A shop that grinds short steel shafts on centreless grinders keeps one operator at each grinder only to swap parts by hand. It needs a cantilever loading manipulator for its centreless grinder: a machine that stands beside the grinder, reaches over the wheels, takes out the ground shaft, puts in a blank, and keeps a stock of both. Nothing may stand on the grinder's far side.

With a shaft in place, the wheels leave only its top and its two ends free. Coolant mist, drips and grinding grit reach everything. The loader must fit into the grinder's bay, run from ordinary mains and shop air, and never drop a part into the wheels when it is stopped or loses its supply. It is a middle-priced machine: cost matters, but a standing grinder costs more.

| Target | Limit |
|---|---|
| Quantity | 120 a year |
| Work | steel shaft 20 x 100 mm, axis along the reach |
| Payload | 1 kg for each part held |
| Work axis in the grinder | 1,014 mm above the floor |
| Reach to the work's middle | 550 mm beyond the loader's near side |
| Lift clear of the wheels | at least 130 mm |
| Height error when placing | at most 0.5 mm |
| Ground shaft out, blank in | at most 3 s |
| Full round at longest reach | at most 7 s |
| Stock | at least 12 blanks and 12 ground shafts |
| Space, all positions | 2,100 x 1,250 x 2,150 mm high |
| Mass | at most 400 kg; floor anchors allowed |
| Supply | 230 V single phase, 1,200 W; air at 5 bar |
| Electrical cabinet | IP54 |
| Emergency stop | category 1; parts stay held and nothing sinks |
| Guarding | no hand can reach the moving parts |

**Design reasoning**

X runs along the beam, with the grinder on the left. Y runs along the conveyors, Z upward.

**1. Two hands, because the grinder waits**

Lowering, gripping and raising take about 0.4 + 0.15 + 0.4 = 0.95 s. One hand would have to carry the ground shaft to the table and fetch a blank while the grinder stands. At the longest reach that is about 2.1 m of travel and two more strokes, some 4 s on top of the swap itself. Two hands on one carriage, 280 mm apart, only shift by that distance: 0.95 + 0.33 + 0.95 = 2.2 s. The spacing also leaves 154 mm between the lifts' bushes for the 100 mm valve terminal.

**2. How far the carriage goes**

The table's edge is 350 mm from the cabinet's middle, so the work may lie 900 mm out. Both hands must get there. The carriage's outer position puts the inner, loading hand at 995 mm and the unloading hand at 1,275 mm.

**3. A beam that keeps its height**

Each lift has one mechanical low end for table and grinder alike, so sag between them can't be taught away. The moving carriage with its work is estimated at 22 kg.

- A single post loses. Even a solid 90 mm square aluminium post, 724 mm high, would tilt enough to drop the hands 0.36 mm (216 N x 940 mm moment, I = 5.5 million mm⁴). That is nearly three quarters of the 0.5 mm allowed, and a slotted post gives more.
- Two slotted 90 x 90 columns, 390 mm apart, take the moment as push and pull.
- The beam is an 80 x 120 x 6 steel box tube. Its sag is F L²(L + a)/3EI = 216 x 940² x 1,330/(3 x 210,000 x 4.1 million) = 0.10 mm, before joints and holes.

The aluminium module sits on two steel strips, ground flat after welding.

**4. A long-lead screw**

The full round needs about 2.1 m of travel in four moves and four hand strokes. At 1 m/s and 20 m/s² it takes 6.1 s; at 0.5 m/s about 8 s, which is too long.

- A 20 mm lead would need 3,000 rpm. The longest free length beside the nut is 1,311 mm, and a screw of about 17.5 mm root whirls near 1,900 rpm there, held stiffly by its bearing pair and simply supported by the nut. A 20 x 40 screw needs only 1,500 rpm.
- A 750 W servo gives 2π x 2.4/0.04 x 0.9 = 340 N, and about 1,010 N at peak. Accelerating 29 kg, screw and rotor included, takes 580 N.
- A back-to-back 7002 pair fixes the motor end; a 6002 floats at the tip.
- At full speed the carriage brings ½ x 29 x 1² = 14.5 J to an end damper made for 21 J. If the servo still pushes at its peak, 1,010 N x 9 mm adds 9 J, which is too much: the drive's torque limit must come down or the damper must grow.

Two size 15 rails carry four blocks. Size 20 blocks, 44 mm wide, would have to move inward to clear the base's wall, and their rails would then hit the nut housing.

**5. Keeping grit out of the drive**

The cover laps over the module's top, and the only slot faces down. The saddle's 12 mm plate passes through this 16 mm slot. Five nipples under the saddle grease the blocks and the nut with the cover on. The lifts' rods and the grippers' guides run open below the carriage cover. That their seals stand the grit isn't shown; it has to be settled with their makers, or they need bellows.

**6. Lifts and fingers**

A 25 mm air cylinder with a 10 mm rod lifts with 412 mm² x 0.5 N/mm² = 206 N, against about 3 kg. Two 12 mm rods guide it. A floating joint keeps the cylinder from bending them. Clamp collars set the low end at 1,014 mm.

The fingers hold the shaft by its ends. They are 15 mm wide, narrower than the shaft, and end 6 mm below its axis, 4 mm above the work rest. Each jaw gives 155 N. About 155 mm below its guide that makes 24 N·m, against 35 N·m allowed. With an estimated 117 N left at each pad and wet friction of 0.1, two bare brass pads would hold 23 N, or 2.4 times the payload at rest. But lifting 150 mm in 0.4 s takes at least 3.75 m/s² and would leave 23/13.6 = 1.7 times, under the usual 2 in motion. So each brass pad carries a 2 mm urethane face, with ribs that let the coolant out. Twice the load needs a friction of 27.2/234 = 0.12. I count on 0.2, which gives 47 N or 3.4 times; that has to be tested wet at full lift speed.

**7. Table: chain in, belt out**

Blanks need known places, so two 08B chains with V plates carry them 38.1 mm apart. Fifteen wait before the pick-up, where an air lifter raises the next one between the chains. Ground shafts only need to leave, so a belt on crowned drums serves them. It holds about 20 before its sensor reports it full.

Full of 1 kg blanks, the infeed needs about (147 + 33) N x 0.3 x 0.0305 m = 1.6 N·m for blanks and chains. A slip hub yields at 3.5 N·m, which limits the V tips to 3.5/0.0485 = 72 N round the sprockets and 3.5/0.0305 = 115 N on the straight run. The pan under both lanes is welded tight, with rims round its openings and a drain.

**8. Stop, supply and cables**

The stop at once cuts the 24 V that switches the cylinders' valves and the conveyors' relays, and calls the servo's quick stop. After 0.5 s it removes the servo's torque and the drives' mains. Closed-centre valves stop the lifts but leak, so on them alone a lift would slowly sink toward the wheels; two-coil valves and check valves hold the grip. Each lift cylinder therefore has a spring-applied rod lock, released by air only while the stop circuit is closed; it also shuts when the air fails. If the lower side of the piston empties and the upper stays full, the rod carries 491 mm² x 0.5 N/mm² + 30 N = 275 N; the lock holds 350 N. In mid-stroke it also grabs hard: braking about 3 kg with 350 N asks up to 350/3 = 117 N of the pads for a 1 kg part, so at 47 N the part slips. How far has to be worked out; if it can leave the pads, the lifts must run slower. The lock makes the cylinder 70 mm longer, and the carriage plate and cover are as much taller. After a stop the controller fills first the upper and then the lower side of the piston, and only then frees the lock, so that the lift rises at its throttles' pace. On a closed centre the infeed's air lifter would sink too, so its valve vents at the centre and sits on two pilot-operated check valves.

Controls sit on one plate behind a gasketed door. Air units stay outside. Cables to the beam rise inside the columns. Only one control cable and one air tube run through the energy chain, since the valves ride on the carriage.

**Making 120 a year**

- Cabinet, table, covers and boxes: laser-cut steel, folded and welded. No dies to pay for, but flat patterns and open corners.
- Posts, girders, beam and guard: sawn steel tube. Columns: sawn profile.
- Module base and cover: their own aluminium extrusions. The base's rail seats are ground.
- Saddle, bearing block, end plates and lift plates: milled aluminium, with fitting bores cut in one set-up.
- Shafts: turned and ground C45, with milled keyways.
- Chain guards: PA12, powder printed.
- Bought: servo, screw, rails, bearings, cylinders with their rod locks, grippers, urethane pad faces, valves, chains, belt, motors, controls, pendant and feet.

**Putting it together, and service**

1. Weld and coat the cabinet; fit feet, cladding, controls and door.
2. Bolt on the columns and the beam tube.
3. Build the module on its dowels: rails, screw, motor, saddle, cover.
4. Add carriage plate, lifts, valves, upright and cover.
5. Build the conveyors into the pan, bolt on the table and set its lanes under the hands. Then hang in the gear motors.
6. Add energy chain, junction box, guard and pendant. Anchor, level, wire, test the stop circuit and teach the points.

A gear motor drops 12 mm in its hanger and comes out with the table in place.

**Check against the brief**

| Target | Verdict |
|---|---|
| 120 a year | met by choice of process: no dedicated tools but the extrusion dies |
| Shaft 20 x 100 | met; other shafts need other fingers and guide settings |
| Payload 1 kg | to be tested wet at full lift speed; 3.4 times while the lift accelerates, at an assumed friction of 0.2, where bare brass would hold at most 1.7 |
| Work axis 1,014 mm | met, set by the collars |
| Reach 550 mm | met: 645 mm for the inner hand |
| Lift 130 mm | met: 150 mm |
| Height error 0.5 mm | to be tested; beam sag 0.10 mm |
| Swap 3 s, round 7 s | to be tested; estimates 2.2 s and 6.1 s |
| Stock 12 and 12 | met: 15 and about 20 |
| Space | open until the missing guarding has its place; without it about 1,875 x 1,110 x 1,920 mm, carriage fully out and jaws open |
| Mass 400 kg | 348 kg by estimate, which leaves 52 kg for the missing guarding |
| 230 V, 1,200 W | to be tested; ratings add up to 750 + 100 + 120 = 970 W before losses |
| Air at 5 bar | met; the cylinder and gripper forces above use it |
| IP54 | missed as drawn: the open 31 mm bush on the beam's top leads down the right column into the cabinet. The columns' feet need sealed cable entries, then a test |
| Stop category 1, parts held | to be tested; each rod lock holds 350 N against 275 N at worst, and check valves hold the air lifter and the grip; a part's slip when a lock stops a moving lift is still open |
| Guarding | missed as delivered: mesh covers only part of the table's rear and right. Its openings of 30.5 - 3 = 27.5 mm stop a hand, where a pitch of 44 mm would let one through, and nothing open moves within 120 mm behind it; but the front is open for refilling, and the reach over the grinder has no guard |
| Middle price | not costed; parts and labour have to be priced first |

Trade-offs I accept:

- Loose, the machine would tip at about 6 degrees at full reach, so every foot has a floor anchor.
- The screw runs at about four fifths of its estimated whirling speed, so the carriage can't simply be sped up.
- Many long sheet edges are ground and filed one by one, which costs labour.

I don't leave the guarding to the installer. The loader must come with a light curtain across the open front, which the stop circuit can take, and with mesh as close as the present one round the rest of the table and round the reach over the grinder, with no post on the grinder's far side; the curtain's distance and the room for both have to be worked out.

The model that follows has neither the curtain nor this further mesh yet. I hold back its release until both are in, the pads have passed their wet test and the open points above are settled.

design.py (build123d, millimetres) builds the pieces and their assembly, and ends with product, the parts list, where each made piece names the folder of its shop programs. Its other words: bodies: what moves as one, the first standing still; joins: how the copies of a body hold; joints: a tree, each at 0 in the pose drawn; stops: copies that meet at the end of a range; couples: gears, screws, belts and cables; cables: drawn only; order: each copy with the way it comes from, and how far; show: about six seconds of the product at work; stands: false if it is held, hung or bolted down; mounted: what a wall, door or bench holds; yearly: how many are made in a year; spec: the ratings, loads, sizes and flows of such a product; drives: what moves each axis; tools: tool points with their payload. Part 1 of 6:

FILE: design.py
"""Cantilever twin-gripper loader for a centreless grinder: cabinet, conveyor table, two columns, ball screw beam, carriage with two air lifts."""

import math
from contextlib import contextmanager
from functools import cache

from build123d import *


UP, DOWN, RIGHT, LEFT, FRONT, BACK = (0, 0, 1), (0, 0, -1), (1, 0, 0), (-1, 0, 0), (0, -1, 0), (0, 1, 0)
SIDES = (-1, 1)

# Metric fasteners, by thread
PITCH = {3: 0.5, 4: 0.7, 5: 0.8, 6: 1, 8: 1.25, 10: 1.5, 16: 2, 20: 1.5}
CLEAR = {3: 3.4, 4: 4.5, 5: 5.5, 6: 6.6, 8: 9, 10: 11}
CAP_HEAD = {3: 5.5, 4: 7, 5: 8.5, 6: 10, 8: 13, 10: 16}
COUNTERBORE = {4: 8, 5: 10, 6: 11, 10: 18}
KEY_FLATS = {3: 2.5, 4: 3, 5: 4, 6: 5, 8: 6, 10: 8}
HEX_FLATS = {6: 10, 10: 16, 16: 24}
HEX_HEAD = {6: 4, 10: 6.4}
NUT_HEIGHT = {6: 5.2, 10: 8.4, 16: 14.8}
CLINCH_HOLE, CLINCH_BODY = {4: 5.4, 6: 8.7}, {4: (7.9, 2), 6: (11, 4)}  # self-clinching nuts carry the threads in thin sheet

# Cut edges that a hand meets are broken 0.3 before coating: tumbled, milled or ground, and filed at the ends of bends and in corners
LEAD_IN, DRILL_POINT = 0.5, 118
GROMMET_D, GROMMET_WALL, GROMMET_TIGHT = 16, 2.5, 0.6  # rubber bushes where cables pass thin walls
DOWEL_D, DOWEL_L, DOWEL_OUT, DOWEL_TIGHT, DOWEL_SLIP, DOWEL_CHAMFER = 6, 20, 8, 5.98, 6.02, 0.6
DIAMOND_D, DIAMOND_LAND, DIAMOND_WAIST = 5.98, 1, 4.4  # a diamond pin's head takes up 0.1 either way in the distance of two holes
DIAMOND_COLLAR_D, DIAMOND_COLLAR_T, DIAMOND_SEAT_D, DIAMOND_SUNK = 8, 2, 8.5, 0.2  # its collar stops it in a drilled seat, where the mating piece shuts it in

# Plinth and cabinet
PLINTH_HALF, PLINTH_FRONT, PLINTH_BACK, PLINTH_LOW, PLINTH_TOP, PLINTH_T = 263, -320, 305, 70, 160, 4
FOOT_PLATE, FOOT_PLATE_T, FOOT_D, FOOT_THREAD, FOOT_HEIGHT, FOOT_DOME, FOOT_BALL = (60, 40), 20, 96, 16, 120, 22, 15
ANCHOR_OFF, ANCHOR_SEAT = 36, 8  # an M10 floor anchor holds each foot, 12 mm outside the plinth; the stud turns in the anchored base
FOOT_IN = [PLINTH_T + size / 2 for size in FOOT_PLATE]
FEET = [(s * (PLINTH_HALF - FOOT_IN[0]), y) for s in SIDES for y in (PLINTH_FRONT + FOOT_IN[1], PLINTH_BACK - FOOT_IN[1])]
BODY_HALF, BODY_FRONT, BODY_TOP, WALL_T, WALL_RETURN = 237, -315, 722, 2, 25
BODY_HEIGHT = BODY_TOP - PLINTH_TOP
BODY_BACK_LOW, BODY_BACK_HIGH = 300, 198  # the rear wall leans like the cladding's edge
REAR_LEAN = math.degrees(math.atan2(BODY_BACK_LOW - BODY_BACK_HIGH, BODY_HEIGHT))
REAR_LENGTH = 570
TOP_T, TOP_FRONT, TOP_BACK = 20, -318, 200
DECK = BODY_TOP + TOP_T
POST, POST_WALL, POST_R = 40, 3, 5
DOOR_W, DOOR_H, DOOR_Z, DOOR_T, DOOR_DEPTH, DOOR_GAP = 390, 460, 440, 2, 15, 3
GASKET_T, GASKET_SQUEEZE, GASKET_W = 6, 2, 12  # closed-cell foam; the cabinet's seams and corners are welded tight
REBATE_OUT, REBATE_IN, REBATE_Y = 8, 12, BODY_FRONT + DOOR_DEPTH + GASKET_T - GASKET_SQUEEZE  # from the door's edge
FRONT_POST, REAR_POST = (212, REBATE_Y + WALL_T + POST / 2), (170, 170)
HINGE_D, HINGE_L, HINGE_PIN, HINGE_X, HINGE_Y, HINGE_SPREAD, DOOR_SWING = 10, 50, 6, -195.1, -319.1, 160, 192
LATCH_X, LATCH_Z, LATCH_BARREL, LATCH_GRIP, LATCH_CAM, LATCH_SCREWS = 130, 470, 22, REBATE_Y + WALL_T - BODY_FRONT, 60, (20, -88)
CLAD_X, CLAD_T = 265, 2
CLAD_OUTLINE = [(-320, 68), (-320, 164), (-171, 465), (-304, 716), (202, 716), (321, 68)]  # y, z
CLAD_STUDS, CLAD_STUD_L = [(-190, 230), (210, 230), (-110, 555), (120, 555)], 35
CONSOLE_X, CONSOLE_SEAM = 345, 4
CONSOLE_OUTLINE = [(-303, 716), (206, 716), (231, 582), (-225, 582)]
CONSOLE_WINDOW = [(-238, 692), (182, 692), (192, 604), (-186, 604)]
PANE_T, PANE_LAP = 3, 7
ISOLATOR_AT, ISOLATOR_CUTOUT, ISOLATOR_SCREWS = (24, 457), (33, 56), 70
PILOT_AT, PILOT_D, PILOT_L, CORD_AT, GLAND_D, CORD_D, CORD_WAY = (101, 459), 12, 24, (121, 281), 25, 15, 30
COLLAR_AT, COLLAR, COLLAR_WALL, COLLAR_R = (60, 457), (120, 100), 3, 6  # it shuts the isolator in between wall and cladding
FAN_UP, OUTLET_UP, FAN_CUTOUT, FAN_SCREWS, MAINS_AT, MAINS_GLAND_D = 150, 380, 124, 138, (-105, 90), 20  # on the rear wall, away from the grinder
AIR_UNIT_X, AIR_UNIT_OFF, AIR_UNIT_SCREWS, LIFTER_VALVE_AT, LIFTER_VALVE_SCREWS = 0, 40, 160, (0, 150), 36  # outside the cabinet, behind the table
LIFTER_VALVE_H = 48  # with its check valves

# Mounting plate and controls
PANEL_W, PANEL_H, PANEL_T, PANEL_Z, PANEL_STUD_UP, PANEL_STUD_L, PANEL_HOLE = 360, 430, 2, 440, 200, 12, 8
PANEL_Y = REAR_POST[1] - POST / 2 - PANEL_T
DIN_LENGTH, DIN_X, DIN_ROWS, DIN_SCREWS, DIN_HEIGHT = 280, 40, (110, -110), (-100, 100), 7.5
SERVO_DRIVE_AT, SERVO_DRIVE_SCREWS, FILTER_AT, FILTER_SCREWS = (-135, 95), 176, (-135, -110), 100
EARTH_AT, DOOR_EARTH, CLAD_EARTH, EARTH_STUD_L, RING_LUG_L = (0, 60), (-150, 0), (66, 470), 16, 22
DIN_DEVICES = {  # row, places along x, width, height, depth
    "PLC": (0, [-15], 150, 90, 83), "Output module": (0, [73], 24, 90, 83), "Power supply": (0, [109], 40, 125, 113), "Safety relay": (0, [156], 45, 100, 114),
    "Breaker": (1, [-58], 36, 85, 70), "Contactor": (1, [-10], 45, 78, 85), "Motor relay": (1, [28, 54], 22.5, 80, 90), "Terminal row": (1, [113], 84, 55, 45)}

# Columns: slotted profile 90 x 90, slot 10 at 45 pitch
COLUMN, COLUMN_X, COLUMN_Y, SLOT_OFF, SLOT_W, SLOT_LIP, SLOT_DEEP = 90, 195, 125, 22.5, 10, 4.5, 13.5
COLUMN_CORE, COLUMN_HOLLOW, COLUMN_TAP_DEPTH, AIR_WAY_Z = 8.5, 40, 26, 800
FLANGE_L, FLANGE_T, FLANGE_BOLTS, CABLE_WAY = 150, 20, (120, 50), 36
PAD_W, PAD_T = 74, 12

# Beam: a steel box tube with the ball screw module on its front
BEAM_Z, BEAM_Y, TUBE_H, TUBE_D, TUBE_WALL, TUBE_R, TUBE_END, BEAM_CAP_T = 1578, 80, 120, 80, 6, 10, 285, 3
BEAM_STRIP, BEAM_STRIP_AT = (1484, 35, 5.5), (-520, 31.5)  # two strips carry the module; they are ground flat after welding
HAND_HOLE = 50  # in the tube's rear wall, where cables turn
COLUMN_LOW = DECK + FLANGE_T
COLUMN_LENGTH = BEAM_Z - TUBE_H / 2 - PAD_T - FLANGE_T - COLUMN_LOW
BEAM_TIP, BEAM_END, TIP_PLATE_T, MOTOR_PLATE_T = -1282, 320, 20, 15
BASE_FROM, BASE_TO = BEAM_TIP + TIP_PLATE_T, BEAM_END - MOTOR_PLATE_T
MODULE_HALF, MODULE_DEPTH, MODULE_WALL, MODULE_BEVEL = 62, 80, 3, 8
CHANNEL_HALF, CHANNEL_FLOOR, SEAT_Z, SIDE_WALL_Z, COVER_LIP_Z, SLAB_Z = 32.5, 10, 28, 54, 70, 22
SHOULDER_H, VOID_Y, VOID_Z, VOID, COVER_LAP, COVER_GAP = 3, 44, 10.5, (11, 9), 8, 0.5  # the cover laps over the upper wall; the one slot faces down
RELIEF_R = 1.2  # at the shoulder's foot; the base is too long for the mill, so back, seats, shoulder and ends are ground
HEAD_GROOVE_Y, HEAD_GROOVE_W, HEAD_GROOVE_FLOOR = 22, 11, 3.5  # the heads of the module's screws lie in two grooves
MODULE_SCREWS = [(-1220 + 200 * k, s * HEAD_GROOVE_Y) for k in range(8) for s in SIDES]
END_SCREWS, END_DOWELS = [(s * 55, z) for s in SIDES for z in (7, 21)], [(s * 43, 21.5) for s in SIDES]
COVER_SCREWS = [(x, s * 46) for x in (BEAM_TIP + TIP_PLATE_T / 2, BEAM_END - MOTOR_PLATE_T / 2) for s in SIDES]
RAIL_W, RAIL_H, RAIL_OFF, RAIL_PITCH, RAIL_HOLES, RAIL_LENGTH, RAIL_SINK = 15, 15, 41, 60, 24, 1450, 5.3  # size 15 profile rail
RAIL_X = BASE_FROM + 2 + RAIL_LENGTH / 2
RAIL_SCREWS = [(k - (RAIL_HOLES - 1) / 2) * RAIL_PITCH for k in range(RAIL_HOLES)]
BLOCK_TOP, BLOCK_W, BLOCK_L, BLOCK_HOLES, BLOCK_OFF = 28, 34, 61.4, 26, 68
SCREW_D, SCREW_LEAD, SCREW_Z, JOURNAL_D, SCREW_END_D = 20, 40, 34, 15, 12
SCREW_SHOULDER, SCREW_LENGTH = 205, 1468
NUT_D, NUT_LENGTH, NUT_FLANGE_D, NUT_FLANGE_T, NUT_FLATS, NUT_PCD, NUT_FACE = 39, 47, 62, 10, 41, 50, 19
NUT_HOLES = [(s * NUT_PCD / 2 * math.cos(math.radians(30)), t * NUT_PCD / 4) for s in SIDES for t in SIDES]
HOUSING_L, HOUSING_LOW, HOUSING_ROW = 44, 12, 25.5
HOUSING_SCREWS, HOUSING_DOWELS = ([(x, s * HOUSING_ROW) for x in xs for s in SIDES] for xs in ((-20, -1), (-10.5,)))
BEARING_D, BEARING_W, BEARING_RACE, BEARING_SHOULDER = 32, 9, 20.4, 27  # 7002 pair and 6002
FIXED_BLOCK_FROM, FIXED_BLOCK_L, FIXED_BLOCK_TOP, FIXED_HALF, FIXED_KEEL_HALF = 195, 30, 72, 48, 32
FIXED_SCREWS, FIXED_DOWELS = ([(FIXED_BLOCK_L / 2 + x, s * RAIL_OFF) for s in SIDES for x in xs] for xs in ((-8, 8), (0,)))
CAP_T, CAP_SPIGOT, CAP_GAP, CAP_SQUARE, SPACER_L, SPACER_BORE = 6, 2, 0.8, 31, 10, JOURNAL_D + 0.1
COUPLING_FROM, COUPLING_L, COUPLING_D, COUPLING_HUB, COUPLING_SCREW = 250, 55, 40, 13, (14, 5)
SERVO_SQUARE, SERVO_PILOT, SERVO_PCD, SERVO_SHAFT, SERVO_SHAFT_L, SERVO_BODY, SERVO_LENGTH = 80, 70, 90, 19, 35, 72, 122  # 80 mm servo flange
SERVO_HOLES, SERVO_SOCKETS = SERVO_PCD / math.sqrt(2), (30, 56)
BUFFER_D, BUFFER_L, BUFFER_Z = 22, 19, 61  # each takes 21 J; the carriage brings 14.5 J at full speed
SENSOR_XS, SENSOR_Z = (-1240, 130, 171), 26  # tip limit, home and end limit, 2 mm behind the saddle
SENSOR_SCREWS, SENSOR_W, SENSOR_T, SENSOR_REACH, SENSOR_TAIL = 11, 18, 9, 28, 5
SENSOR_RECESS, SENSOR_SUNK = 6, 3.5  # blanks pass over the top sensor, so its screw heads lie below its face
SENSOR_HOLE_X, SENSOR_HOLE_Y = 70, 105
LAMP_X, LAMP_SCREWS, LAMP_D, LAMP_TIER, LAMP_NECK, LAMP_CAP, LAMP_ROD = 250, 44, 34, 50, 120, 5, 4
TRAY_W, TRAY_H, TRAY_T, TRAY_TO = 70, 45, 3, 293
TRAY_FROM, TRAY_Y, TRAY_Z = BEAM_TIP - BEAM_CAP_T, BEAM_Y + TRAY_W / 2, BEAM_Z + TUBE_H / 2
TRAY_SCREWS = [-1190 + 320 * k for k in range(5)]  # between the chain's cross bars
MOTOR_WAY = 14  # from the tube's middle; the servo's plugs pass here
MOTOR_CABLES = [(MOTOR_WAY, 8, 9), (MOTOR_WAY, -8, 7)]  # y and z from the tube's middle, diameter

# Carriage; x across, y up and z toward the viewer from the back of its plate
CARRIAGE_X, TRAVEL = -135, (-1000, 200)
SADDLE_L, SADDLE_T, SADDLE_TOP, RIB_IN, RIB_OUT = 200, 12, 60.5, 64, 84
SADDLE_Z, RIB_TOP = SEAT_Z + BLOCK_TOP, MODULE_DEPTH + 4
RIB_Y = (RIB_IN + RIB_OUT) / 2
BLOCK_AT = [(s * BLOCK_OFF, t * RAIL_OFF) for s in SIDES for t in SIDES]
BLOCK_SCREWS = [(x + s * BLOCK_HOLES / 2, y + t * BLOCK_HOLES / 2) for x, y in BLOCK_AT for s in SIDES for t in SIDES]
RIB_SCREWS, DOWELS = ([(s * x, -RIB_Y) for x in xs for s in SIDES] for xs in ((10, 55, 81), (68,)))
STOP_PINS = [(s * BLOCK_OFF, (BLOCK_W + DOWEL_D) / 2 - RAIL_OFF) for s in SIDES]  # they set the saddle against the lower rail's blocks
GREASE_WAY, GREASE_WAY_L, GREASE_HOLE, GREASE_Y, BLOCK_PORT, NIPPLE_D, NIPPLE_L = 7, 70, 3, -17, 25, 8, 5.5  # five nipples under the saddle
GREASE_TUBES = [(s * (BLOCK_OFF - BLOCK_PORT), GREASE_Y) for s in SIDES]  # on to the upper blocks
GREASE_DIP, GREASE_BRIDGE, GREASE_TURN, GREASE_ENTRY = 13, 5, (75, -13), 5  # the tubes swing out beside the ball screw and cross it close behind the saddle, short of the buffers
GREASE_PORTS = [*GREASE_TUBES, *((s * (BLOCK_OFF + BLOCK_PORT), -RAIL_OFF) for s in SIDES), (NUT_FACE + NUT_FLANGE_T / 2, GREASE_Y)]
HOOD_HALF, HOOD_FACE_HALF, HOOD_DEPTH, HOOD_LOW, HOOD_TOP, HOOD_T, HOOD_BEVEL = 208, 171, 91, -245, 132, 1.5, 30
PLATE_HALF, PLATE_T, PLATE_LOW, PLATE_TOP, HOOD_SCREWS = HOOD_HALF - HOOD_T, 12, -238, 129, (-222, 90)
LIFT_X, GRIP_Z, LIFT_STROKE, LIFT_SPARE = 140, 44, 150, 10  # collars on the guide rods set the low end, within the spare stroke
GRIP_Y = BEAM_Y - RIB_TOP - GRIP_Z
CYLINDER_D, CYLINDER_BORE, CYLINDER_NOSE, CYLINDER_ROD, CYLINDER_CAP, CYLINDER_SEAT = 30, 25, 22, 10, 17, -167  # ISO 6432
ROD_LOCK_D, ROD_LOCK_L = 36, 70  # between the nose and the barrel
CYLINDER_LENGTH = ROD_LOCK_L + LIFT_STROKE + LIFT_SPARE + 64
BARREL_D, REED_ZS = 26.5, (ROD_LOCK_L + 32 + LIFT_SPARE, CYLINDER_LENGTH - 32)
LUG_W, LUG_T, LUG_REACH, LUG_SCREWS, LUG_HOLE = 36, 12, 50, 20, CYLINDER_NOSE + 0.5
ROD_D, ROD_LENGTH, ROD_OFF, ROD_CHAMFER, ROD_SEAT = 12, 270, 42, 0.8, 4
ROD_COLLAR_D, ROD_COLLAR_L, ROD_DAMPER, ROD_COLLAR_SCREW = 28, 11, 3, (10, -3)
FLOAT_FLANGE, FLOAT_SCREWS, FLOAT_TOP = (60, 25, 12), [(s * 24, 0) for s in SIDES], 19  # the piston rod floats 1 mm each way
BUSH_Y, BUSH_AXIS, BUSH_W, BUSH_L, BUSH_WING, BUSH_HOLES = -163, 15, 42, 70, 24, (30.5, 50)
ROD_Z = PLATE_T + BUSH_AXIS
LIFT_PLATE_TOP, LIFT_PLATE_T, LIFT_PLATE_L, LIFT_PLATE_W = -294, 15, 110, 54
HOSE_POST_AT, HOSE_POST_L, HOSE_POST_IN, HOSE_OFF, HOSE_TIES = (48, -10), 200, 10, 5.2, (90, 180)  # the gripper's lines are tied to a post
GRIPPER_L, GRIPPER_H, GRIPPER_W, GRIPPER_SCREWS, JAW_L, JAW_GUIDE, JAW_DROP, JAW_STROKE = 120, 34, 50, (44, 34), 40, 94, 2, 10
GRIPPER_PORTS, GRIPPER_PORT_Z, PILOT_PORT = (-14, 14), -8, 28  # in the end that faces the other gripper
FINGER_L, FINGER_T, FINGER_BAR, FINGER_OUT, FINGER_ROOT, FINGER_TIP, FINGER_FLAT, FINGER_SCREWS = 150, 15, 16, 75, 43, 64, 36, (12, 30)
BLANK_D, BLANK_L, OVERTRAVEL, JAW_PAD_D, JAW_PAD_T, JAW_PAD_UP, JAW_PAD_PIN = 20, 100, 1.5, 10, 3, 6, 5  # the tips stay 4 mm over the grinder's work rest
JAW_PAD_PIN_L, JAW_PAD_FIT = 9, 0.03  # knurled, and pressed into the finger
PAD_FACE_T, PAD_RIB = 2, 2  # urethane, glued on; its ribs lie across the lift and let the coolant out
FINGER_IN = BLANK_L / 2 - OVERTRAVEL + JAW_PAD_T
VALVES_Y, VALVES_W, VALVES_H, VALVES_DEPTH, VALVES_SCREWS = -160, 100, 110, 50, (70, 124)
MAST_W, MAST_D, MAST_WALL, MAST_KNEE, MAST_LOW, MAST_TOP, ARM_END = 50, 30, 2, 25, 1533, 1847, 146
ARM_CAP = (3, 10)  # head and depth of the plug that opens the arm for threading
MAST_FOOT, MAST_FOOT_T, MAST_FOOT_Y, MAST_SCREWS = (100, 70), 10, -10, (78, 46)
MAST_Y = BEAM_Y - RIB_TOP - PLATE_T - MAST_FOOT_T - MAST_D / 2
ARM_HOLES = (-12, 12)
CHAIN_W, CHAIN_H, CHAIN_LINK, CHAIN_LINKS, CHAIN_SIDE, CHAIN_TURN, CHAIN_FIXED, CHAIN_SCREWS = 58, 36, 40, 44, 4, 24, 290, 30
CHAIN_LOW, CHAIN_HIGH, CHAIN_MOVING = TRAY_Z + TRAY_T, MAST_TOP - MAST_D / 2, CARRIAGE_X - MAST_W / 2 - CHAIN_LINK - 2
CHAIN_SCREW_XS, CHAIN_SHELF = (CHAIN_FIXED - 22, CHAIN_MOVING + 24), (80, 48, 5)

# Table and conveyors
TABLE_HALF, TABLE_FRONT, TABLE_BACK, TABLE_LOW, TABLE_TOP, PAN_T, TABLE_LEDGE = 350, -780, 60, 882, 995, 3, 55
PAN_FLOOR = TABLE_LOW + PAN_T
CHAIN_COLLAR, SPIGOT_D, UPSTAND, UPSTAND_WALL, UPSTAND_R = (100, 50), 20, 20, 2, 4  # the pan is welded tight, with a rim round each opening
DRAIN_AT = (-225, -350)  # under the belt, for a hose to the grinder's tank
WINDOW_LOW, WINDOW_HIGH, SMALL_WINDOW, LOUVRE_FROM, LOUVRE_W, LOUVRE_PITCH, LOUVRES = 928, 978, (-566, -474), -321, 34, 41, 8
TABLE_PANE = (SMALL_WINDOW[0] - PANE_LAP, LOUVRE_FROM + LOUVRES * LOUVRE_PITCH)
GIRDER_X, GIRDER_W, GIRDER_H, GIRDER_WALL, GIRDER_R, GIRDER_FROM, GIRDER_TO, GIRDER_MITRE = 70, 40, 120, 4, 7, -440, 45, 60
FOOT_BAR, FOOT_BAR_YS, FOOT_BAR_BOLT = (296, 50, TABLE_LOW - GIRDER_H - DECK), (-280, 10), 125
LANE_X, LANE_HALF, AXLE_Z, AXLE_D, AXLE_CHAMFER = 155, 103, 960, 20, 1
FEED_PITCH, FEED_ROLLER, FEED_LINKS, TEETH, FEED_OFF, STATION = 12.7, 8.51, 120, 15, 35, 38.1  # 08B chain
FEED_R = FEED_PITCH / 2 / math.sin(math.pi / TEETH)
AXLE_SPAN = (FEED_LINKS - TEETH) / 2 * FEED_PITCH
LANE_Y = -AXLE_SPAN / 2
VEE_ROOT, VEE_TIP = 3.4, 18  # over the chain's pitch line
CHEEK_T, CHEEK_HALF, CHEEK_TOP, CHEEK_LIP, CHEEK_LIP_HALF, CHEEK_NOSE, CHEEK_SCREW_OUT, TAKE_UP = 4, 375, 1036, 25, 315, 1016, 18, 12
CHEEK_OUT = LANE_HALF + CHEEK_T
FOOT_SCREWS, LID_SCREWS = (-170, 0, 170), (-280, 280)
UNIT_BOLTS, UNIT_FLANGE, UNIT_W, UNIT_HEIGHT, UNIT_GRUB = 90, 12, 60, 33.3, 29  # UCFL204
TAKE_LUG, TAKE_LUG_GAP, TAKE_SCREW_OUT = (20, 24, 10), 14, 9
AXLE_HALF, DRIVE_END, KEY_OFF, KEY_W, KEY_L, KEYWAY_DEEP, DRIVE_PLANE = 140, 174, 47, 6, 20, 3.5, 148
DRUM_D, DRUM_L, BELT_W, BELT_T, DRUM_SCREW_L, DRUM_SCREW_WAY = 80, 186, 175, 2.5, 20, 7
DRUM_CROWN, DRUM_LAND = 0.5, 104  # the crown keeps the belt in the middle
BED_T, FEED_BED, BELT_BED = 4, (-615, -82), (-618, -48)
STRIP_W, STRIP_T, STRIP_SPAN, STRIP_SCREWS = 20, 10, (-628, -38), (-580, -340, -110)
FEED_BED_TOP = AXLE_Z + FEED_R - 6 - STRIP_T
BLANK_SENSOR_Y, BLANK_POST = GRIP_Y - 2 * STATION - 18, 12  # 2.5 mm under the blank that is two stations from the lifter
STATION_SENSOR, STATION_POST = (LANE_X + FEED_OFF + 9 + SENSOR_REACH, 0), 25  # 2.5 mm beside the V plates where the sprocket holds them, clear of the chain's sag
FULL_TAB_Y, FULL_TAB_W, FULL_TAB_L, FULL_NOTCH_W = -570, 24, 30, 34  # a tab of the outfeed bed holds a sensor under the belt
FULL_SENSOR_Z = BED_T - 0.5 - SENSOR_REACH
LEAD_WAY_OFF, LEAD_WAY_Z = 220, 945  # that sensor's lead leaves the belt's loop through the cheek beside it
LEAD_WAY_Y = LANE_Y - LEAD_WAY_OFF
DRIVE_PITCH, DRIVE_ROLLER, DRIVE_LINKS, DRIVE_TILT = 9.525, 6.35, 50, 33  # 06B chain
DRIVE_SPAN = (DRIVE_LINKS - TEETH) / 2 * DRIVE_PITCH
MOTOR_Y, MOTOR_Z = -DRIVE_SPAN * math.sin(math.radians(DRIVE_TILT)), AXLE_Z - DRIVE_SPAN * math.cos(math.radians(DRIVE_TILT))
MOTOR_FACE, MOTOR_SQUARE, MOTOR_DROP, MOTOR_HOLES, MOTOR_LENGTH, MOTOR_SHAFT, MOTOR_SHAFT_L, MOTOR_LEAD = 281, 90, 18, 73.5, 180, 15, 44, 150
LIFTER_TUBES, UNDER_PAN, LEAD_GLAND, VALVE_GLAND = (LANE_X, -175), 866, (165, 0), (-85, 100)
DECK_GLANDS = [LEAD_GLAND, VALVE_GLAND, *((s * (MOTOR_FACE - MOTOR_LEAD), MOTOR_Y) for s in SIDES)]  # they keep the coolant out of the cabinet
HANGER_W, HANGER_T, HANGER_LOW, HANGER_SLOT, HANGER_WAY, HANGER_DROP = 110, 5, 750, 6, MOTOR_SHAFT + 3, 12
GUARD_R, GUARD_WALL, GUARD_REACH, GUARD_DEPTH, GUARD_STEP = 32, 2, 100, 44, 6
GUARD_EARS = [(-18, s * 35) for s in SIDES]
LIFTER_SIDE, LIFTER_BODY, LIFTER_YOKE, LIFTER_HOLES, LIFTER_STROKE = 36, 67, 81, 22, 30
VEE_BLOCK, VEE_CHEEK, VEE_BASE, VEE_DEEP, VEE_SCREWS = (44, 30, 12), 8, 3, 8, 18
GUIDE_H, GUIDE_T, GUIDE_SPAN, GUIDE_LOW, GUIDE_STUD_Z, GUIDE_STUDS = 30, 8, (-650, -72), 1006, 1016, (-220, 220)
GUIDES = {"infeed": [("Side guide", -1, 52, 70), ("Outer guide", 1, 52, 70)], "outfeed": [("Side guide", s, 88, 35) for s in SIDES]}  # side, distance from the lane's middle, length of the studs
OUTER_T, OUTER_LOW, OUTER_TOP, FLARE_FROM, FLARE_ANGLE, FLARE_L = 5, 1000, 1025, -575, 20, 80  # low behind the side cover; its flare draws a blank in by 25 mm
LID_T, CENTRE_HALF, CENTRE_FROM, NOSE_ANGLE, NOSE_L, SIDE_LID, SIDE_LID_L, HIP_ANGLE = 1.5, 52, -660, 18, 120, (256, 308), 730, 55
CENTRE_STEP = (56, 40, 30)  # the raised tongue at the centre cover's rear end

# Guard, pendant and junction box
FENCE, FENCE_TUBE, FENCE_WALL, FENCE_R, FENCE_X, FENCE_LOW, MESH_WIRE, MESH_WIRES = 660, 25, 2, 3, 405, 825, 3, 19
FENCE_Y = COLUMN_Y + COLUMN / 2
FENCE_FRONT = FENCE_Y + FENCE_TUBE - FENCE
FENCE_BOLT_X, FENCE_KEY_WAY = COLUMN_X - SLOT_OFF, 14
STAY_T, STAY_W, STAY_Z, STAY_LEG, STAY_BOLT = 4, 22, 897, 45, 16  # the stay and its screw's key pass between the wires
PENDANT_Y, PENDANT_LOW, PENDANT_W, PENDANT_H, PENDANT_T, PENDANT_R, HANDLE_H, HANDLE_BAR, HANDLE_GAP = 148, 1228, 250, 200, 58, 22, 18, 14, 24
HOOK_W, HOOK_T, HOOK_REACH, HOOK_LIP, HOOK_PLATE_H = 50, 3, 53, 14, 190  # its plate backs the whole pendant, so that the stop button can be struck
BOX_W, BOX_H, BOX_D, BOX_T, BOX_Z, BOX_BACK, BOX_SCREWS, BOX_PULL = 160, 208, 80, 2, 1302, 167, 150, (50, 15)
STRIP_AT, STRIP_HOLES, PULL_SCREWS, LID_SCREW_IN, BOX_GLAND_AT, BOX_EARTH = 20, 100, 38, 10, (-47, -40), (-50, 30)  # the gland stands between the mesh's wires


def at(x, y, z, way=UP, x_dir=None):
    """A place whose z axis points the given way."""
    return Location(Plane((x, y, z), x_dir=x_dir or (BACK if abs(way[0]) > 0.9 else RIGHT), z_dir=way))


def grid(across, along):
    return [(s * across / 2, t * along / 2) for s in SIDES for t in SIDES]


def block(x0, x1, y0, y1, z0, z1, mode=Mode.ADD):
    with Locations(((x0 + x1) / 2, (y0 + y1) / 2, (z0 + z1) / 2)):
        Box(abs(x1 - x0), abs(y1 - y0), abs(z1 - z0), mode=mode)


def boss(d, z0, z1, places=((0, 0),), mode=Mode.ADD):
    with Locations(*places):
        with Locations((0, 0, (z0 + z1) / 2)):
            Cylinder(d / 2, abs(z1 - z0), mode=mode)


def bore(d, depth, places):
    boss(d, -depth, 0, places, Mode.SUBTRACT)


def seat(d, depth, places):
    """A fitting bore with a lead-in."""
    bore(d, depth, places)
    with Locations(*places):
        Cone(d / 2, d / 2 + LEAD_IN, LEAD_IN, align=(Align.CENTER, Align.CENTER, Align.MAX), mode=Mode.SUBTRACT)


def tapped(d, depth, places):
    """Blind threads, with the tap drill three pitches deeper."""
    bore(d, depth, places)
    bore(round(d - PITCH[d], 1), depth + 3 * PITCH[d], places)


def counterbored(d, through, places):
    bore(CLEAR[d], through, places)
    bore(COUNTERBORE[d], d + 0.5, places)


def dowelled(places, tight=False):
    """Blind reamed holes, into which dowels are pressed or slip."""
    bore(DOWEL_TIGHT if tight else DOWEL_SLIP, 3 + (DOWEL_L - DOWEL_OUT if tight else DOWEL_OUT), places)


def collar_seat(places):
    """A drilled seat, whose cone leads a diamond pin in and stops its collar."""
    r, slope = DIAMOND_SEAT_D / 2, 1 / math.tan(math.radians(DRILL_POINT / 2))
    depth = DIAMOND_COLLAR_T + DIAMOND_SUNK - (r - DIAMOND_COLLAR_D / 2) * slope
    bore(DIAMOND_SEAT_D, depth, places)
    with Locations(*[place * Pos(0, 0, -depth) for place in places]):
        Cone(0, r, r * slope, align=(Align.CENTER, Align.CENTER, Align.MAX), mode=Mode.SUBTRACT)


def on_top(z, points):
    return [Pos(x, y, z) for x, y in points]


def outline(points):
    """A polygon in the open sketch, whichever way round its points go."""
    turn = sum(a[0] * b[1] - a[1] * b[0] for a, b in zip(points, [*points[1:], points[0]]))
    Polygon(*(points if turn > 0 else points[::-1]), align=None)


def prism(points, plane, amount, mode=Mode.ADD):
    with BuildSketch(plane) as section:
        outline(points)
    extrude(section.sketch, amount=amount, dir=plane.z_dir, mode=mode)


def turned(points):
    """A body of revolution about z through (radius, z) points."""
    with BuildSketch(Plane.XZ) as section:
        outline(points)
    revolve(section.sketch, axis=Axis.Z)


def hexagon(flats, z0, z1, mode=Mode.ADD):
    with BuildSketch(Plane.XY.offset(z0)) as section:
        RegularPolygon(flats / 2, 6, major_radius=False)
    extrude(section.sketch, amount=z1 - z0, mode=mode)


def grown(points, by):
    """The corners of a convex clockwise polygon whose sides have moved outward."""
    ways = [(Vector(b) - Vector(a)).normalized() for a, b in zip(points, [*points[1:], points[0]])]
    outs = [Vector(-w.Y, w.X) for w in ways]
    return [tuple(Vector(p) + (m + n) * by / (1 + m.dot(n)))[:2] for p, m, n in zip(points, [outs[-1], *outs], outs)]


def flange(a, b, t, *legs, ears=0, trim=(0, 0)):
    """Bends legs from the edge a to b of a sheet on z = 0 that lies right of it; the inside radius is t.
    A leg is (angle, straight length), up if positive, and may end in its own outline (along the edge, outward)."""
    way = (Vector(b) - Vector(a)).normalized()
    span = (Vector(b) - Vector(a)).length - sum(trim)
    frame = Location(Plane(Vector(a) + way * trim[0], x_dir=way, z_dir=UP))
    for angle, length, *shape in legs:
        pivot = 2 * t if angle > 0 else -t
        with BuildSketch(Plane(frame * Rot(90, 0, 0))) as edge:
            Rectangle(span, t, align=Align.MIN)
        hinge = Plane(frame * Pos(0, 0, pivot))
        revolve(edge.sketch, axis=Axis(hinge.origin, hinge.x_dir * math.copysign(1, angle)), revolution_arc=abs(angle))
        frame *= Pos(0, 0, pivot) * Rot(angle, 0, 0) * Pos(0, 0, -pivot)
        prism(shape[0] if shape else [(-ears, 0), (span + ears, 0), (span + ears, length), (-ears, length)], Plane(frame), t)
        frame *= Pos(0, length, 0)


def rectangle(x0, x1, y0, y1):
    """Corners clockwise, the left side first."""
    return [(x0, y0), (x0, y1), (x1, y1), (x1, y0)]


def sides_of(points):
    return list(zip(points, [*points[1:], points[0]]))


def box_tube(w, h, wall, r, x0, x1, mitres=(0, 0)):
    """A length of box tube along x, w along y and h along z; a mitre moves its end by tan(angle) x y."""
    with BuildSketch(Plane.YZ.offset(x0 - 2 * w)) as section:
        RectangleRounded(w, h, r)
        RectangleRounded(w - 2 * wall, h - 2 * wall, r - wall, mode=Mode.SUBTRACT)
    extrude(section.sketch, amount=x1 - x0 + 4 * w)
    start, end = (w * math.tan(math.radians(m)) for m in mitres)
    prism([(x0 - start, -w), (x1 - end, -w), (x1 + end, w), (x0 + start, w)], Plane.XY.offset(-h), 2 * h, Mode.INTERSECT)


# Cabinet

def make_plinth():
    bend = 2 * PLINTH_T
    deck = rectangle(bend - PLINTH_HALF, PLINTH_HALF - bend, PLINTH_FRONT + bend, PLINTH_BACK - bend)
    with BuildPart() as plinth:
        prism(deck, Plane.XY, PLINTH_T)
        for a, b in sides_of(deck):
            flange(a, b, PLINTH_T, (-90, PLINTH_TOP - PLINTH_LOW - bend), ears=PLINTH_T - 0.3)
    return plinth.part


def make_foot_plate():
    with BuildPart() as plate:
        with BuildSketch():
            RectangleRounded(*FOOT_PLATE, 3)
            Circle(FOOT_THREAD / 2, mode=Mode.SUBTRACT)
        extrude(amount=FOOT_PLATE_T)
    return plate.part


def make_post():
    with BuildPart() as post:
        box_tube(POST, POST, POST_WALL, POST_R, 0, BODY_HEIGHT)
    return post.part


AIR_SEATS = at(AIR_UNIT_X, TOP_BACK, TOP_T / 2, BACK, LEFT), Pos(*LIFTER_VALVE_AT, TOP_T)
AIR_SCREWS = [place for s in SIDES for place in (AIR_SEATS[0] * Pos(s * AIR_UNIT_SCREWS / 2, 0), AIR_SEATS[1] * Pos(0, s * LIFTER_VALVE_SCREWS / 2))]


def make_top_plate():
    with BuildPart() as plate:
        with BuildSketch():
            with Locations((0, (TOP_FRONT + TOP_BACK) / 2)):
                RectangleRounded(2 * BODY_HALF, TOP_BACK - TOP_FRONT, 4)
        extrude(amount=TOP_T)
        bore(CABLE_WAY, TOP_T, on_top(TOP_T, [(s * COLUMN_X, COLUMN_Y) for s in SIDES]))
        bore(MAINS_GLAND_D, TOP_T, on_top(TOP_T, DECK_GLANDS))  # M20 x 1.5
        bore(10, TOP_T, on_top(TOP_T, [(s * COLUMN_X + x, COLUMN_Y + y) for s in SIDES for y, x in grid(*FLANGE_BOLTS)]))
        bore(10, TOP_T, on_top(TOP_T, [(s * FOOT_BAR_BOLT, y) for s in SIDES for y in FOOT_BAR_YS]))
        tapped(4, 10, AIR_SCREWS)
    return plate.part


def make_front_wall():
    face = rectangle(2 * WALL_T - BODY_HALF, BODY_HALF - 2 * WALL_T, 0, BODY_HEIGHT)
    with BuildPart() as wall:
        with BuildSketch():
            outline(face)
            with Locations((0, DOOR_Z - PLINTH_TOP)):
                RectangleRounded(DOOR_W + 2 * DOOR_GAP, DOOR_H + 2 * DOOR_GAP, 3, mode=Mode.SUBTRACT)
        extrude(amount=WALL_T)
        for a, b in sides_of(face)[::2]:
            flange(a, b, WALL_T, (-90, WALL_RETURN - 2 * WALL_T))
    return wall.part


def make_door_rebate():
    x, y = (size / 2 + REBATE_OUT - 2 * WALL_T for size in (DOOR_W, DOOR_H))
    lip = rectangle(-x, x, -y, y)
    with BuildPart() as rebate:
        with BuildSketch():
            outline(lip)
            RectangleRounded(DOOR_W - 2 * REBATE_IN, DOOR_H - 2 * REBATE_IN, 3, mode=Mode.SUBTRACT)
        extrude(amount=WALL_T)
        for a, b in sides_of(lip):
            flange(a, b, WALL_T, (90, REBATE_Y - BODY_FRONT - 2 * WALL_T), ears=WALL_T - 0.3)
    return rebate.part


def gasket(width, height, r):
    with BuildPart() as frame:
        with BuildSketch():
            RectangleRounded(width, height, r)
            RectangleRounded(width - 2 * GASKET_W, height - 2 * GASKET_W, 1, mode=Mode.SUBTRACT)
        extrude(amount=GASKET_T)
    return frame.part


def make_door_gasket():
    return gasket(*(size + 2 * (REBATE_OUT - 2 * WALL_T) for size in (DOOR_W, DOOR_H)), 2)


def make_switch_gasket():
    return gasket(*(size + GASKET_W - COLLAR_WALL for size in COLLAR), 10)


def make_switch_collar():
    with BuildPart() as collar:
        box_tube(*COLLAR, COLLAR_WALL, COLLAR_R, 0, CLAD_X - CLAD_T - GASKET_T + GASKET_SQUEEZE - BODY_HALF)
    return collar.part


SIDE_WALL = [(BODY_FRONT + WALL_RETURN, 0), (BODY_FRONT + WALL_RETURN, BODY_HEIGHT), (BODY_BACK_HIGH, BODY_HEIGHT), (BODY_BACK_LOW, 0)]


def make_left_wall():
    with BuildPart() as wall:
        prism(SIDE_WALL, Plane.XY, WALL_T)
    return wall.part


def make_right_wall():
    with BuildPart() as wall:
        with BuildSketch():
            outline(SIDE_WALL)
            with Locations((COLLAR_AT[0], COLLAR_AT[1] - PLINTH_TOP)):
                RectangleRounded(*(size - 2 * COLLAR_WALL for size in COLLAR), COLLAR_R - COLLAR_WALL, mode=Mode.SUBTRACT)
        extrude(amount=WALL_T)
        for d, points in ((CLEAR[6], CLAD_STUDS), (GLAND_D + 0.5, [CORD_AT])):
            bore(d, WALL_T, on_top(WALL_T, [(y, z - PLINTH_TOP) for y, z in points]))
    return wall.part


def make_rear_wall():
    with BuildPart() as wall:
        with BuildSketch():
            Rectangle(2 * (BODY_HALF - WALL_T), REAR_LENGTH, align=(Align.CENTER, Align.MIN))
            with Locations((0, FAN_UP), (0, OUTLET_UP)):
                RectangleRounded(FAN_CUTOUT, FAN_CUTOUT, 3, mode=Mode.SUBTRACT)
        extrude(amount=WALL_T)
        bore(CLINCH_HOLE[4], WALL_T, on_top(WALL_T, [(x, up + y) for up in (FAN_UP, OUTLET_UP) for x, y in grid(FAN_SCREWS, FAN_SCREWS)]))
        bore(MAINS_GLAND_D + 0.5, WALL_T, on_top(WALL_T, [MAINS_AT]))
    return wall.part


def make_door():
    bend = 2 * DOOR_T
    face = rectangle(bend - DOOR_W / 2, DOOR_W / 2 - bend, bend - DOOR_H / 2, DOOR_H / 2 - bend)
    with BuildPart() as door:
        prism(face, Plane.XY, DOOR_T)
        for a, b in sides_of(face):
            flange(a, b, DOOR_T, (-90, DOOR_DEPTH - bend), ears=DOOR_T - 0.3)
        with BuildSketch(Plane.XY):
            with Locations((LATCH_X, LATCH_Z - DOOR_Z + 5 - LATCH_CAM / 2)):
                RectangleRounded(LATCH_BARREL + 1, LATCH_CAM + 14, 2)
        extrude(amount=DOOR_T, mode=Mode.SUBTRACT)
        bore(CLINCH_HOLE[4], DOOR_T, on_top(DOOR_T, [(LATCH_X, LATCH_Z - DOOR_Z + y) for y in LATCH_SCREWS]))
    return door.part


def make_cladding():
    leg = (-90, CLAD_X - BODY_HALF - 2 * CLAD_T)
    low, _, top, rear = sides_of(CLAD_OUTLINE)[1:5]
    with BuildPart() as skin:
        prism(CLAD_OUTLINE, Plane.XY, CLAD_T)
        flange(*low, CLAD_T, leg, trim=(0, 1))
        flange(*top, CLAD_T, leg)
        flange(*rear, CLAD_T, leg, trim=(0, 98))
        prism(grown(CONSOLE_WINDOW, PANE_LAP + 1), Plane.XY, CLAD_T, Mode.SUBTRACT)
        with Locations(ISOLATOR_AT):
            Box(*ISOLATOR_CUTOUT, 3 * CLAD_T, mode=Mode.SUBTRACT)
        bore(CLINCH_HOLE[4], CLAD_T, on_top(CLAD_T, [(ISOLATOR_AT[0], ISOLATOR_AT[1] + s * ISOLATOR_SCREWS / 2) for s in SIDES]))
        bore(PILOT_D + 0.5, CLAD_T, on_top(CLAD_T, [PILOT_AT]))
        bore(CORD_WAY, CLAD_T, on_top(CLAD_T, [CORD_AT]))
    return skin.part


CLAD_SLOPE = sides_of(CLAD_OUTLINE)[2]


def make_cladding_edge():
    """The cladding's edge above the notch is welded on, since two folded ones would overlap in the flat."""
    with BuildPart() as strip:
        prism(rectangle(3, math.dist(*CLAD_SLOPE), 0, CLAD_X - BODY_HALF), Plane.XY, CLAD_T)
    return strip.part


def make_console():
    with BuildPart() as console:
        prism(CONSOLE_OUTLINE, Plane.XY, CLAD_T)
        for a, b in sides_of(CONSOLE_OUTLINE)[::2]:
            flange(a, b, CLAD_T, (-90, CONSOLE_X - CLAD_X - 2 * CLAD_T))
        prism(CONSOLE_WINDOW, Plane.XY, CLAD_T, Mode.SUBTRACT)
    return console.part


CONSOLE_ENDS = dict(zip(("Console rear", "Console front"), sides_of(CONSOLE_OUTLINE)[1::2]))


def console_end(piece):
    """A slanted end, welded in between the console's top and bottom, with an open seam to its face."""
    (y0, z0), (y1, z1) = CONSOLE_ENDS[piece]
    length, deep = math.hypot(y1 - y0, z1 - z0), CONSOLE_X - CLAD_X - CLAD_T
    over = CLAD_T * (length - abs(y1 - y0)) / abs(z1 - z0)
    with BuildPart() as end:
        prism(rectangle(-over, length + over, CONSOLE_SEAM, deep), Plane.XY, CLAD_T)
    return end.part


def make_console_front():
    return console_end("Console front")


def make_console_rear():
    return console_end("Console rear")


def make_console_pane():
    with BuildPart() as pane:
        prism(grown(CONSOLE_WINDOW, PANE_LAP), Plane.XY, PANE_T)
    return pane.part


def make_mounting_plate():
    with BuildPart() as plate:
        with BuildSketch():
            RectangleRounded(PANEL_W, PANEL_H, 5)
        extrude(amount=PANEL_T)
        bore(PANEL_HOLE, PANEL_T, on_top(PANEL_T, grid(2 * REAR_POST[0], 2 * PANEL_STUD_UP)))
        bore(CLINCH_HOLE[4], PANEL_T, on_top(PANEL_T, [(DIN_X + x, y) for x in DIN_SCREWS for y in DIN_ROWS]))
        for (x, y), span in ((SERVO_DRIVE_AT, SERVO_DRIVE_SCREWS), (FILTER_AT, FILTER_SCREWS)):
            bore(CLINCH_HOLE[4], PANEL_T, on_top(PANEL_T, [(x, y + s * span / 2) for s in SIDES]))
    return plate.part


# Columns and beam

def column_section():
    half = COLUMN / 2
    slot = [(SLOT_W / 2, 1), (SLOT_W / 2, -SLOT_LIP), (SLOT_W, -SLOT_LIP), (SLOT_W, -8.5), (SLOT_W / 2, -SLOT_DEEP)]
    with BuildSketch() as section:
        RectangleRounded(COLUMN, COLUMN, 4)
        with Locations(*[Rot(0, 0, 90 * k) * Pos(s * SLOT_OFF, half) for k in range(4) for s in SIDES]):
            Polygon(*[(-x, y) for x, y in slot], *slot[::-1], align=None, mode=Mode.SUBTRACT)
        Circle(COLUMN_HOLLOW / 2, mode=Mode.SUBTRACT)
        with PolarLocations(half - 13, 4):
            RectangleRounded(17, 17, 2, mode=Mode.SUBTRACT)
        with Locations(*grid(2 * SLOT_OFF, 2 * SLOT_OFF)):
            Circle(COLUMN_CORE / 2, mode=Mode.SUBTRACT)
    return section.sketch


def make_column():
    cores = grid(2 * SLOT_OFF, 2 * SLOT_OFF)
    with BuildPart() as column:
        extrude(column_section(), amount=COLUMN_LENGTH)
        bore(10, COLUMN_TAP_DEPTH, on_top(COLUMN_LENGTH, cores) + [at(x, y, 0, DOWN) for x, y in cores])
        bore(GROMMET_D, COLUMN / 2 - 10, [at(COLUMN / 2, 0, BOX_Z - COLUMN_LOW, RIGHT)])  # cable way to the junction box
        bore(GROMMET_D, COLUMN / 2 - 10, [at(-COLUMN / 2, 0, AIR_WAY_Z - COLUMN_LOW, LEFT)])  # the carriage's air comes in here
    return column.part


def make_column_flange():
    with BuildPart() as plate:
        with BuildSketch():
            RectangleRounded(FLANGE_L, COLUMN, 4)
            Circle(CABLE_WAY / 2, mode=Mode.SUBTRACT)
        extrude(amount=FLANGE_T)
        counterbored(10, FLANGE_T, on_top(FLANGE_T, grid(2 * SLOT_OFF, 2 * SLOT_OFF)))
        bore(CLEAR[10], FLANGE_T, on_top(FLANGE_T, grid(*FLANGE_BOLTS)))
    return plate.part


def make_beam_pad():
    with BuildPart() as pad:
        with BuildSketch():
            RectangleRounded(FLANGE_L, PAD_W, 4)
            Circle(CABLE_WAY / 2, mode=Mode.SUBTRACT)
        extrude(amount=PAD_T)
        bore(10, PAD_T, on_top(PAD_T, grid(*FLANGE_BOLTS)))
    return pad.part


TUBE_Y = BEAM_Y + BEAM_STRIP[2] + TUBE_D / 2
HAND_HOLE_XS = (SENSOR_XS[0], -COLUMN_X, COLUMN_X)


def make_beam_tube():
    with BuildPart() as tube:
        box_tube(TUBE_D, TUBE_H, TUBE_WALL, TUBE_R, BEAM_TIP, TUBE_END)
        bore(6, TUBE_WALL, [at(x, -TUBE_D / 2, z, FRONT) for x, z in MODULE_SCREWS])
        bore(5, TUBE_WALL, on_top(TUBE_H / 2, [(x, TRAY_Y - TUBE_Y) for x in TRAY_SCREWS]))
        bore(5, TUBE_WALL, on_top(TUBE_H / 2, [(CHAIN_SCREW_XS[0], TRAY_Y - TUBE_Y + s * CHAIN_SCREWS / 2) for s in SIDES]))
        bore(CABLE_WAY, TUBE_WALL, [Pos(COLUMN_X, TRAY_Y - TUBE_Y, TUBE_H / 2)])
        bore(CABLE_WAY, TUBE_WALL, [at(s * COLUMN_X, COLUMN_Y - TUBE_Y, -TUBE_H / 2, DOWN) for s in SIDES])
        bore(GROMMET_D, TUBE_WALL, [at(x, SENSOR_HOLE_Y - TUBE_Y, -TUBE_H / 2, DOWN) for x in (SENSOR_XS[0], SENSOR_HOLE_X)])
        bore(HAND_HOLE, TUBE_WALL, [at(x, TUBE_D / 2, 0, BACK) for x in HAND_HOLE_XS])
    return tube.part


def make_beam_strip():
    with BuildPart() as strip:
        Box(*BEAM_STRIP, align=(Align.CENTER, Align.CENTER, Align.MAX))
        bore(CLEAR[6], BEAM_STRIP[2], on_top(0, [(x - BEAM_STRIP_AT[0], y - BEAM_STRIP_AT[1]) for x, y in MODULE_SCREWS if y > 0]))
    return strip.part


def make_beam_cap():
    with BuildPart() as cap:
        with BuildSketch():
            RectangleRounded(TUBE_D - TUBE_WALL, TUBE_H - TUBE_WALL, TUBE_R - TUBE_WALL / 2)
        extrude(amount=BEAM_CAP_T)
    return cap.part


def make_cable_cap():
    with BuildPart() as cap:
        add(make_beam_cap())
        bore(CABLE_WAY, BEAM_CAP_T, [Pos(MOTOR_WAY, 0, BEAM_CAP_T)])
    return cap.part

def base_section():
    """The module's profile across x; the lower rail is set against a shoulder."""
    inner, shoulder = MODULE_HALF - MODULE_WALL, RAIL_OFF + RAIL_W / 2
    half = [(MODULE_HALF, 0), (MODULE_HALF, SIDE_WALL_Z), (inner, SIDE_WALL_Z), (inner, SEAT_Z), (CHANNEL_HALF, SEAT_Z), (CHANNEL_HALF, CHANNEL_FLOOR)]
    with BuildSketch() as section:
        outline(half + [(-y, z) for y, z in half[::-1]])
        outline(rectangle(-inner, -shoulder, SEAT_Z, SEAT_Z + SHOULDER_H))
        with Locations((-shoulder, SEAT_Z)):
            Circle(RELIEF_R, mode=Mode.SUBTRACT)
        with Locations(*[(s * VOID_Y, VOID_Z) for s in SIDES]):
            RectangleRounded(*VOID, 2, mode=Mode.SUBTRACT)
        with Locations(*[(s * HEAD_GROOVE_Y, HEAD_GROOVE_FLOOR) for s in SIDES]):
            Rectangle(HEAD_GROOVE_W, CHANNEL_FLOOR, align=(Align.CENTER, Align.MIN), mode=Mode.SUBTRACT)
    return section.sketch


BASE_PINS = [on_top(SEAT_Z, [(FIXED_BLOCK_FROM + x, y) for x, y in FIXED_DOWELS]),  # in pairs: a dowel on the side of the rail's shoulder, then a diamond pin
             *([at(x, y, z, way) for y, z in END_DOWELS] for x, way in ((BASE_FROM, LEFT), (BASE_TO, RIGHT)))]


def make_module_base():
    with BuildPart() as base:
        extrude(Plane.YZ.offset(BASE_FROM) * base_section(), amount=BASE_TO - BASE_FROM)
        bore(CLEAR[6], HEAD_GROOVE_FLOOR, on_top(HEAD_GROOVE_FLOOR, MODULE_SCREWS))
        tapped(4, 8, on_top(SEAT_Z, [(RAIL_X + x, s * RAIL_OFF) for x in RAIL_SCREWS for s in SIDES]))
        bore(5, 14, on_top(SEAT_Z, [(FIXED_BLOCK_FROM + x, y) for x, y in FIXED_SCREWS]))
        tapped(5, 14, [at(x, y, z, way) for x, way in ((BASE_FROM, LEFT), (BASE_TO, RIGHT)) for y, z in END_SCREWS])
        dowelled(sum(BASE_PINS, []), tight=True)
        collar_seat([diamond for _, diamond in BASE_PINS])
        tapped(4, 8, [at(LAMP_X + s * LAMP_SCREWS / 2, MODULE_HALF, SLAB_Z, BACK) for s in SIDES])
        tapped(3, 7, [at(x + s * SENSOR_SCREWS / 2, -MODULE_HALF, SENSOR_Z, FRONT) for x in SENSOR_XS for s in SIDES])
    return base.part


def cover_line(inset):
    """The module's front, from the lower lip round to the lap over the upper wall."""
    low, high = inset - MODULE_HALF, MODULE_HALF + COVER_GAP + MODULE_WALL - inset
    top, ease = MODULE_DEPTH - inset, MODULE_BEVEL - inset * 0.6
    return [(low, COVER_LIP_Z), (low, top - ease), (low + ease, top), (high - ease, top), (high, top - ease), (high, SIDE_WALL_Z - COVER_LAP)]


def make_module_cover():
    with BuildPart() as cover:
        prism(cover_line(0) + cover_line(MODULE_WALL)[::-1], Plane.YZ.offset(BEAM_TIP), BEAM_END - BEAM_TIP)
        bore(CLEAR[4], MODULE_WALL, on_top(MODULE_DEPTH, COVER_SCREWS))
    return cover.part


def end_plate(thick, low):
    """A plate across the module, x = 0 to thick; its nose fits under the cover."""
    half, top = MODULE_HALF - MODULE_WALL - 0.5, MODULE_DEPTH - MODULE_WALL
    prism([(-MODULE_HALF, low), (-MODULE_HALF, COVER_LIP_Z - 2), (9 - half, top), (half - 9, top), (MODULE_HALF, COVER_LIP_Z - 2), (MODULE_HALF, low)], Plane.YZ, thick)
    tapped(4, 9, on_top(top, [(thick / 2, y) for x, y in COVER_SCREWS[:2]]))
    bore(DOWEL_SLIP, thick, [at(thick, y, z, RIGHT) for y, z in END_DOWELS])


def make_tip_plate():
    with BuildPart() as plate:
        end_plate(TIP_PLATE_T, 0)
        counterbored(5, TIP_PLATE_T, [at(0, y, z, LEFT) for y, z in END_SCREWS])
        seat(BEARING_D, TIP_PLATE_T - 4, [at(TIP_PLATE_T, 0, SCREW_Z, RIGHT)])  # the floating bearing slides here
        tapped(6, 12, [at(TIP_PLATE_T, 0, BUFFER_Z, RIGHT)])
    return plate.part


def make_motor_plate():
    with BuildPart() as plate:
        end_plate(MOTOR_PLATE_T, SCREW_Z - SERVO_SQUARE / 2 - 4)
        counterbored(5, MOTOR_PLATE_T, [at(MOTOR_PLATE_T, y, z, RIGHT) for y, z in END_SCREWS])
        seat(SERVO_PILOT, MOTOR_PLATE_T, [at(MOTOR_PLATE_T, 0, SCREW_Z, RIGHT)])
        bore(6, MOTOR_PLATE_T, [at(MOTOR_PLATE_T, y, SCREW_Z + z, RIGHT) for y, z in grid(SERVO_HOLES, SERVO_HOLES)])
    return plate.part


def make_bearing_block():
    with BuildPart() as body:
        block(0, FIXED_BLOCK_L, -FIXED_HALF, FIXED_HALF, SEAT_Z, FIXED_BLOCK_TOP)
        block(0, FIXED_BLOCK_L, -FIXED_KEEL_HALF, FIXED_KEEL_HALF, HOUSING_LOW, SEAT_Z)
        axis = [at(FIXED_BLOCK_L, 0, SCREW_Z, RIGHT)]
        seat(BEARING_D, 2 * BEARING_W + CAP_SPIGOT, axis)
        bore(BEARING_SHOULDER, FIXED_BLOCK_L, axis)
        tapped(4, 10, [at(FIXED_BLOCK_L, y, SCREW_Z + z, RIGHT) for y, z in grid(CAP_SQUARE, CAP_SQUARE)])
        tapped(6, 12, [at(0, 0, BUFFER_Z, LEFT)])
        dowelled([at(x, y, SEAT_Z, DOWN) for x, y in FIXED_DOWELS])
        counterbored(5, FIXED_BLOCK_TOP - SEAT_Z, on_top(FIXED_BLOCK_TOP, FIXED_SCREWS))
    return body.part


def make_bearing_cap():
    with BuildPart() as cap:
        boss(BEARING_D - 0.1, -CAP_SPIGOT, CAP_GAP)
        chamfer(cap.edges().sort_by(Axis.Z)[0], LEAD_IN)
        with BuildSketch(Plane.XY.offset(CAP_GAP)):  # clear of the block, so that the spigot clamps the rings
            RectangleRounded(CAP_SQUARE + 12, CAP_SQUARE + 12, 6)
        extrude(amount=CAP_T - CAP_GAP)
        bore(BEARING_SHOULDER, CAP_T + CAP_SPIGOT, [Pos(0, 0, CAP_T)])
        bore(CLEAR[4], CAP_T, on_top(CAP_T, grid(CAP_SQUARE, CAP_SQUARE)))
    return cap.part


def make_bearing_spacer():
    with BuildPart() as ring:
        boss(SCREW_D, 0, SPACER_L)
        bore(SPACER_BORE, SPACER_L, [Pos(0, 0, SPACER_L)])
    return ring.part


def make_chain_tray():
    with BuildPart() as tray:
        block(TRAY_FROM, TRAY_TO, -TRAY_W / 2, TRAY_W / 2, 0, TRAY_H)
        block(TRAY_FROM, TRAY_TO, TRAY_T - TRAY_W / 2, TRAY_W / 2 - TRAY_T, TRAY_T, TRAY_H, Mode.SUBTRACT)
        bore(CLEAR[5], TRAY_T, on_top(TRAY_T, [(x, 0) for x in TRAY_SCREWS] + [(CHAIN_SCREW_XS[0], s * CHAIN_SCREWS / 2) for s in SIDES]))
        bore(CABLE_WAY, TRAY_T, [Pos(COLUMN_X, 0, TRAY_T)])
    return tray.part


# Carriage

NIPPLES = [at(x, -RIB_OUT, SADDLE_T / 2, FRONT) for x, _ in GREASE_PORTS]
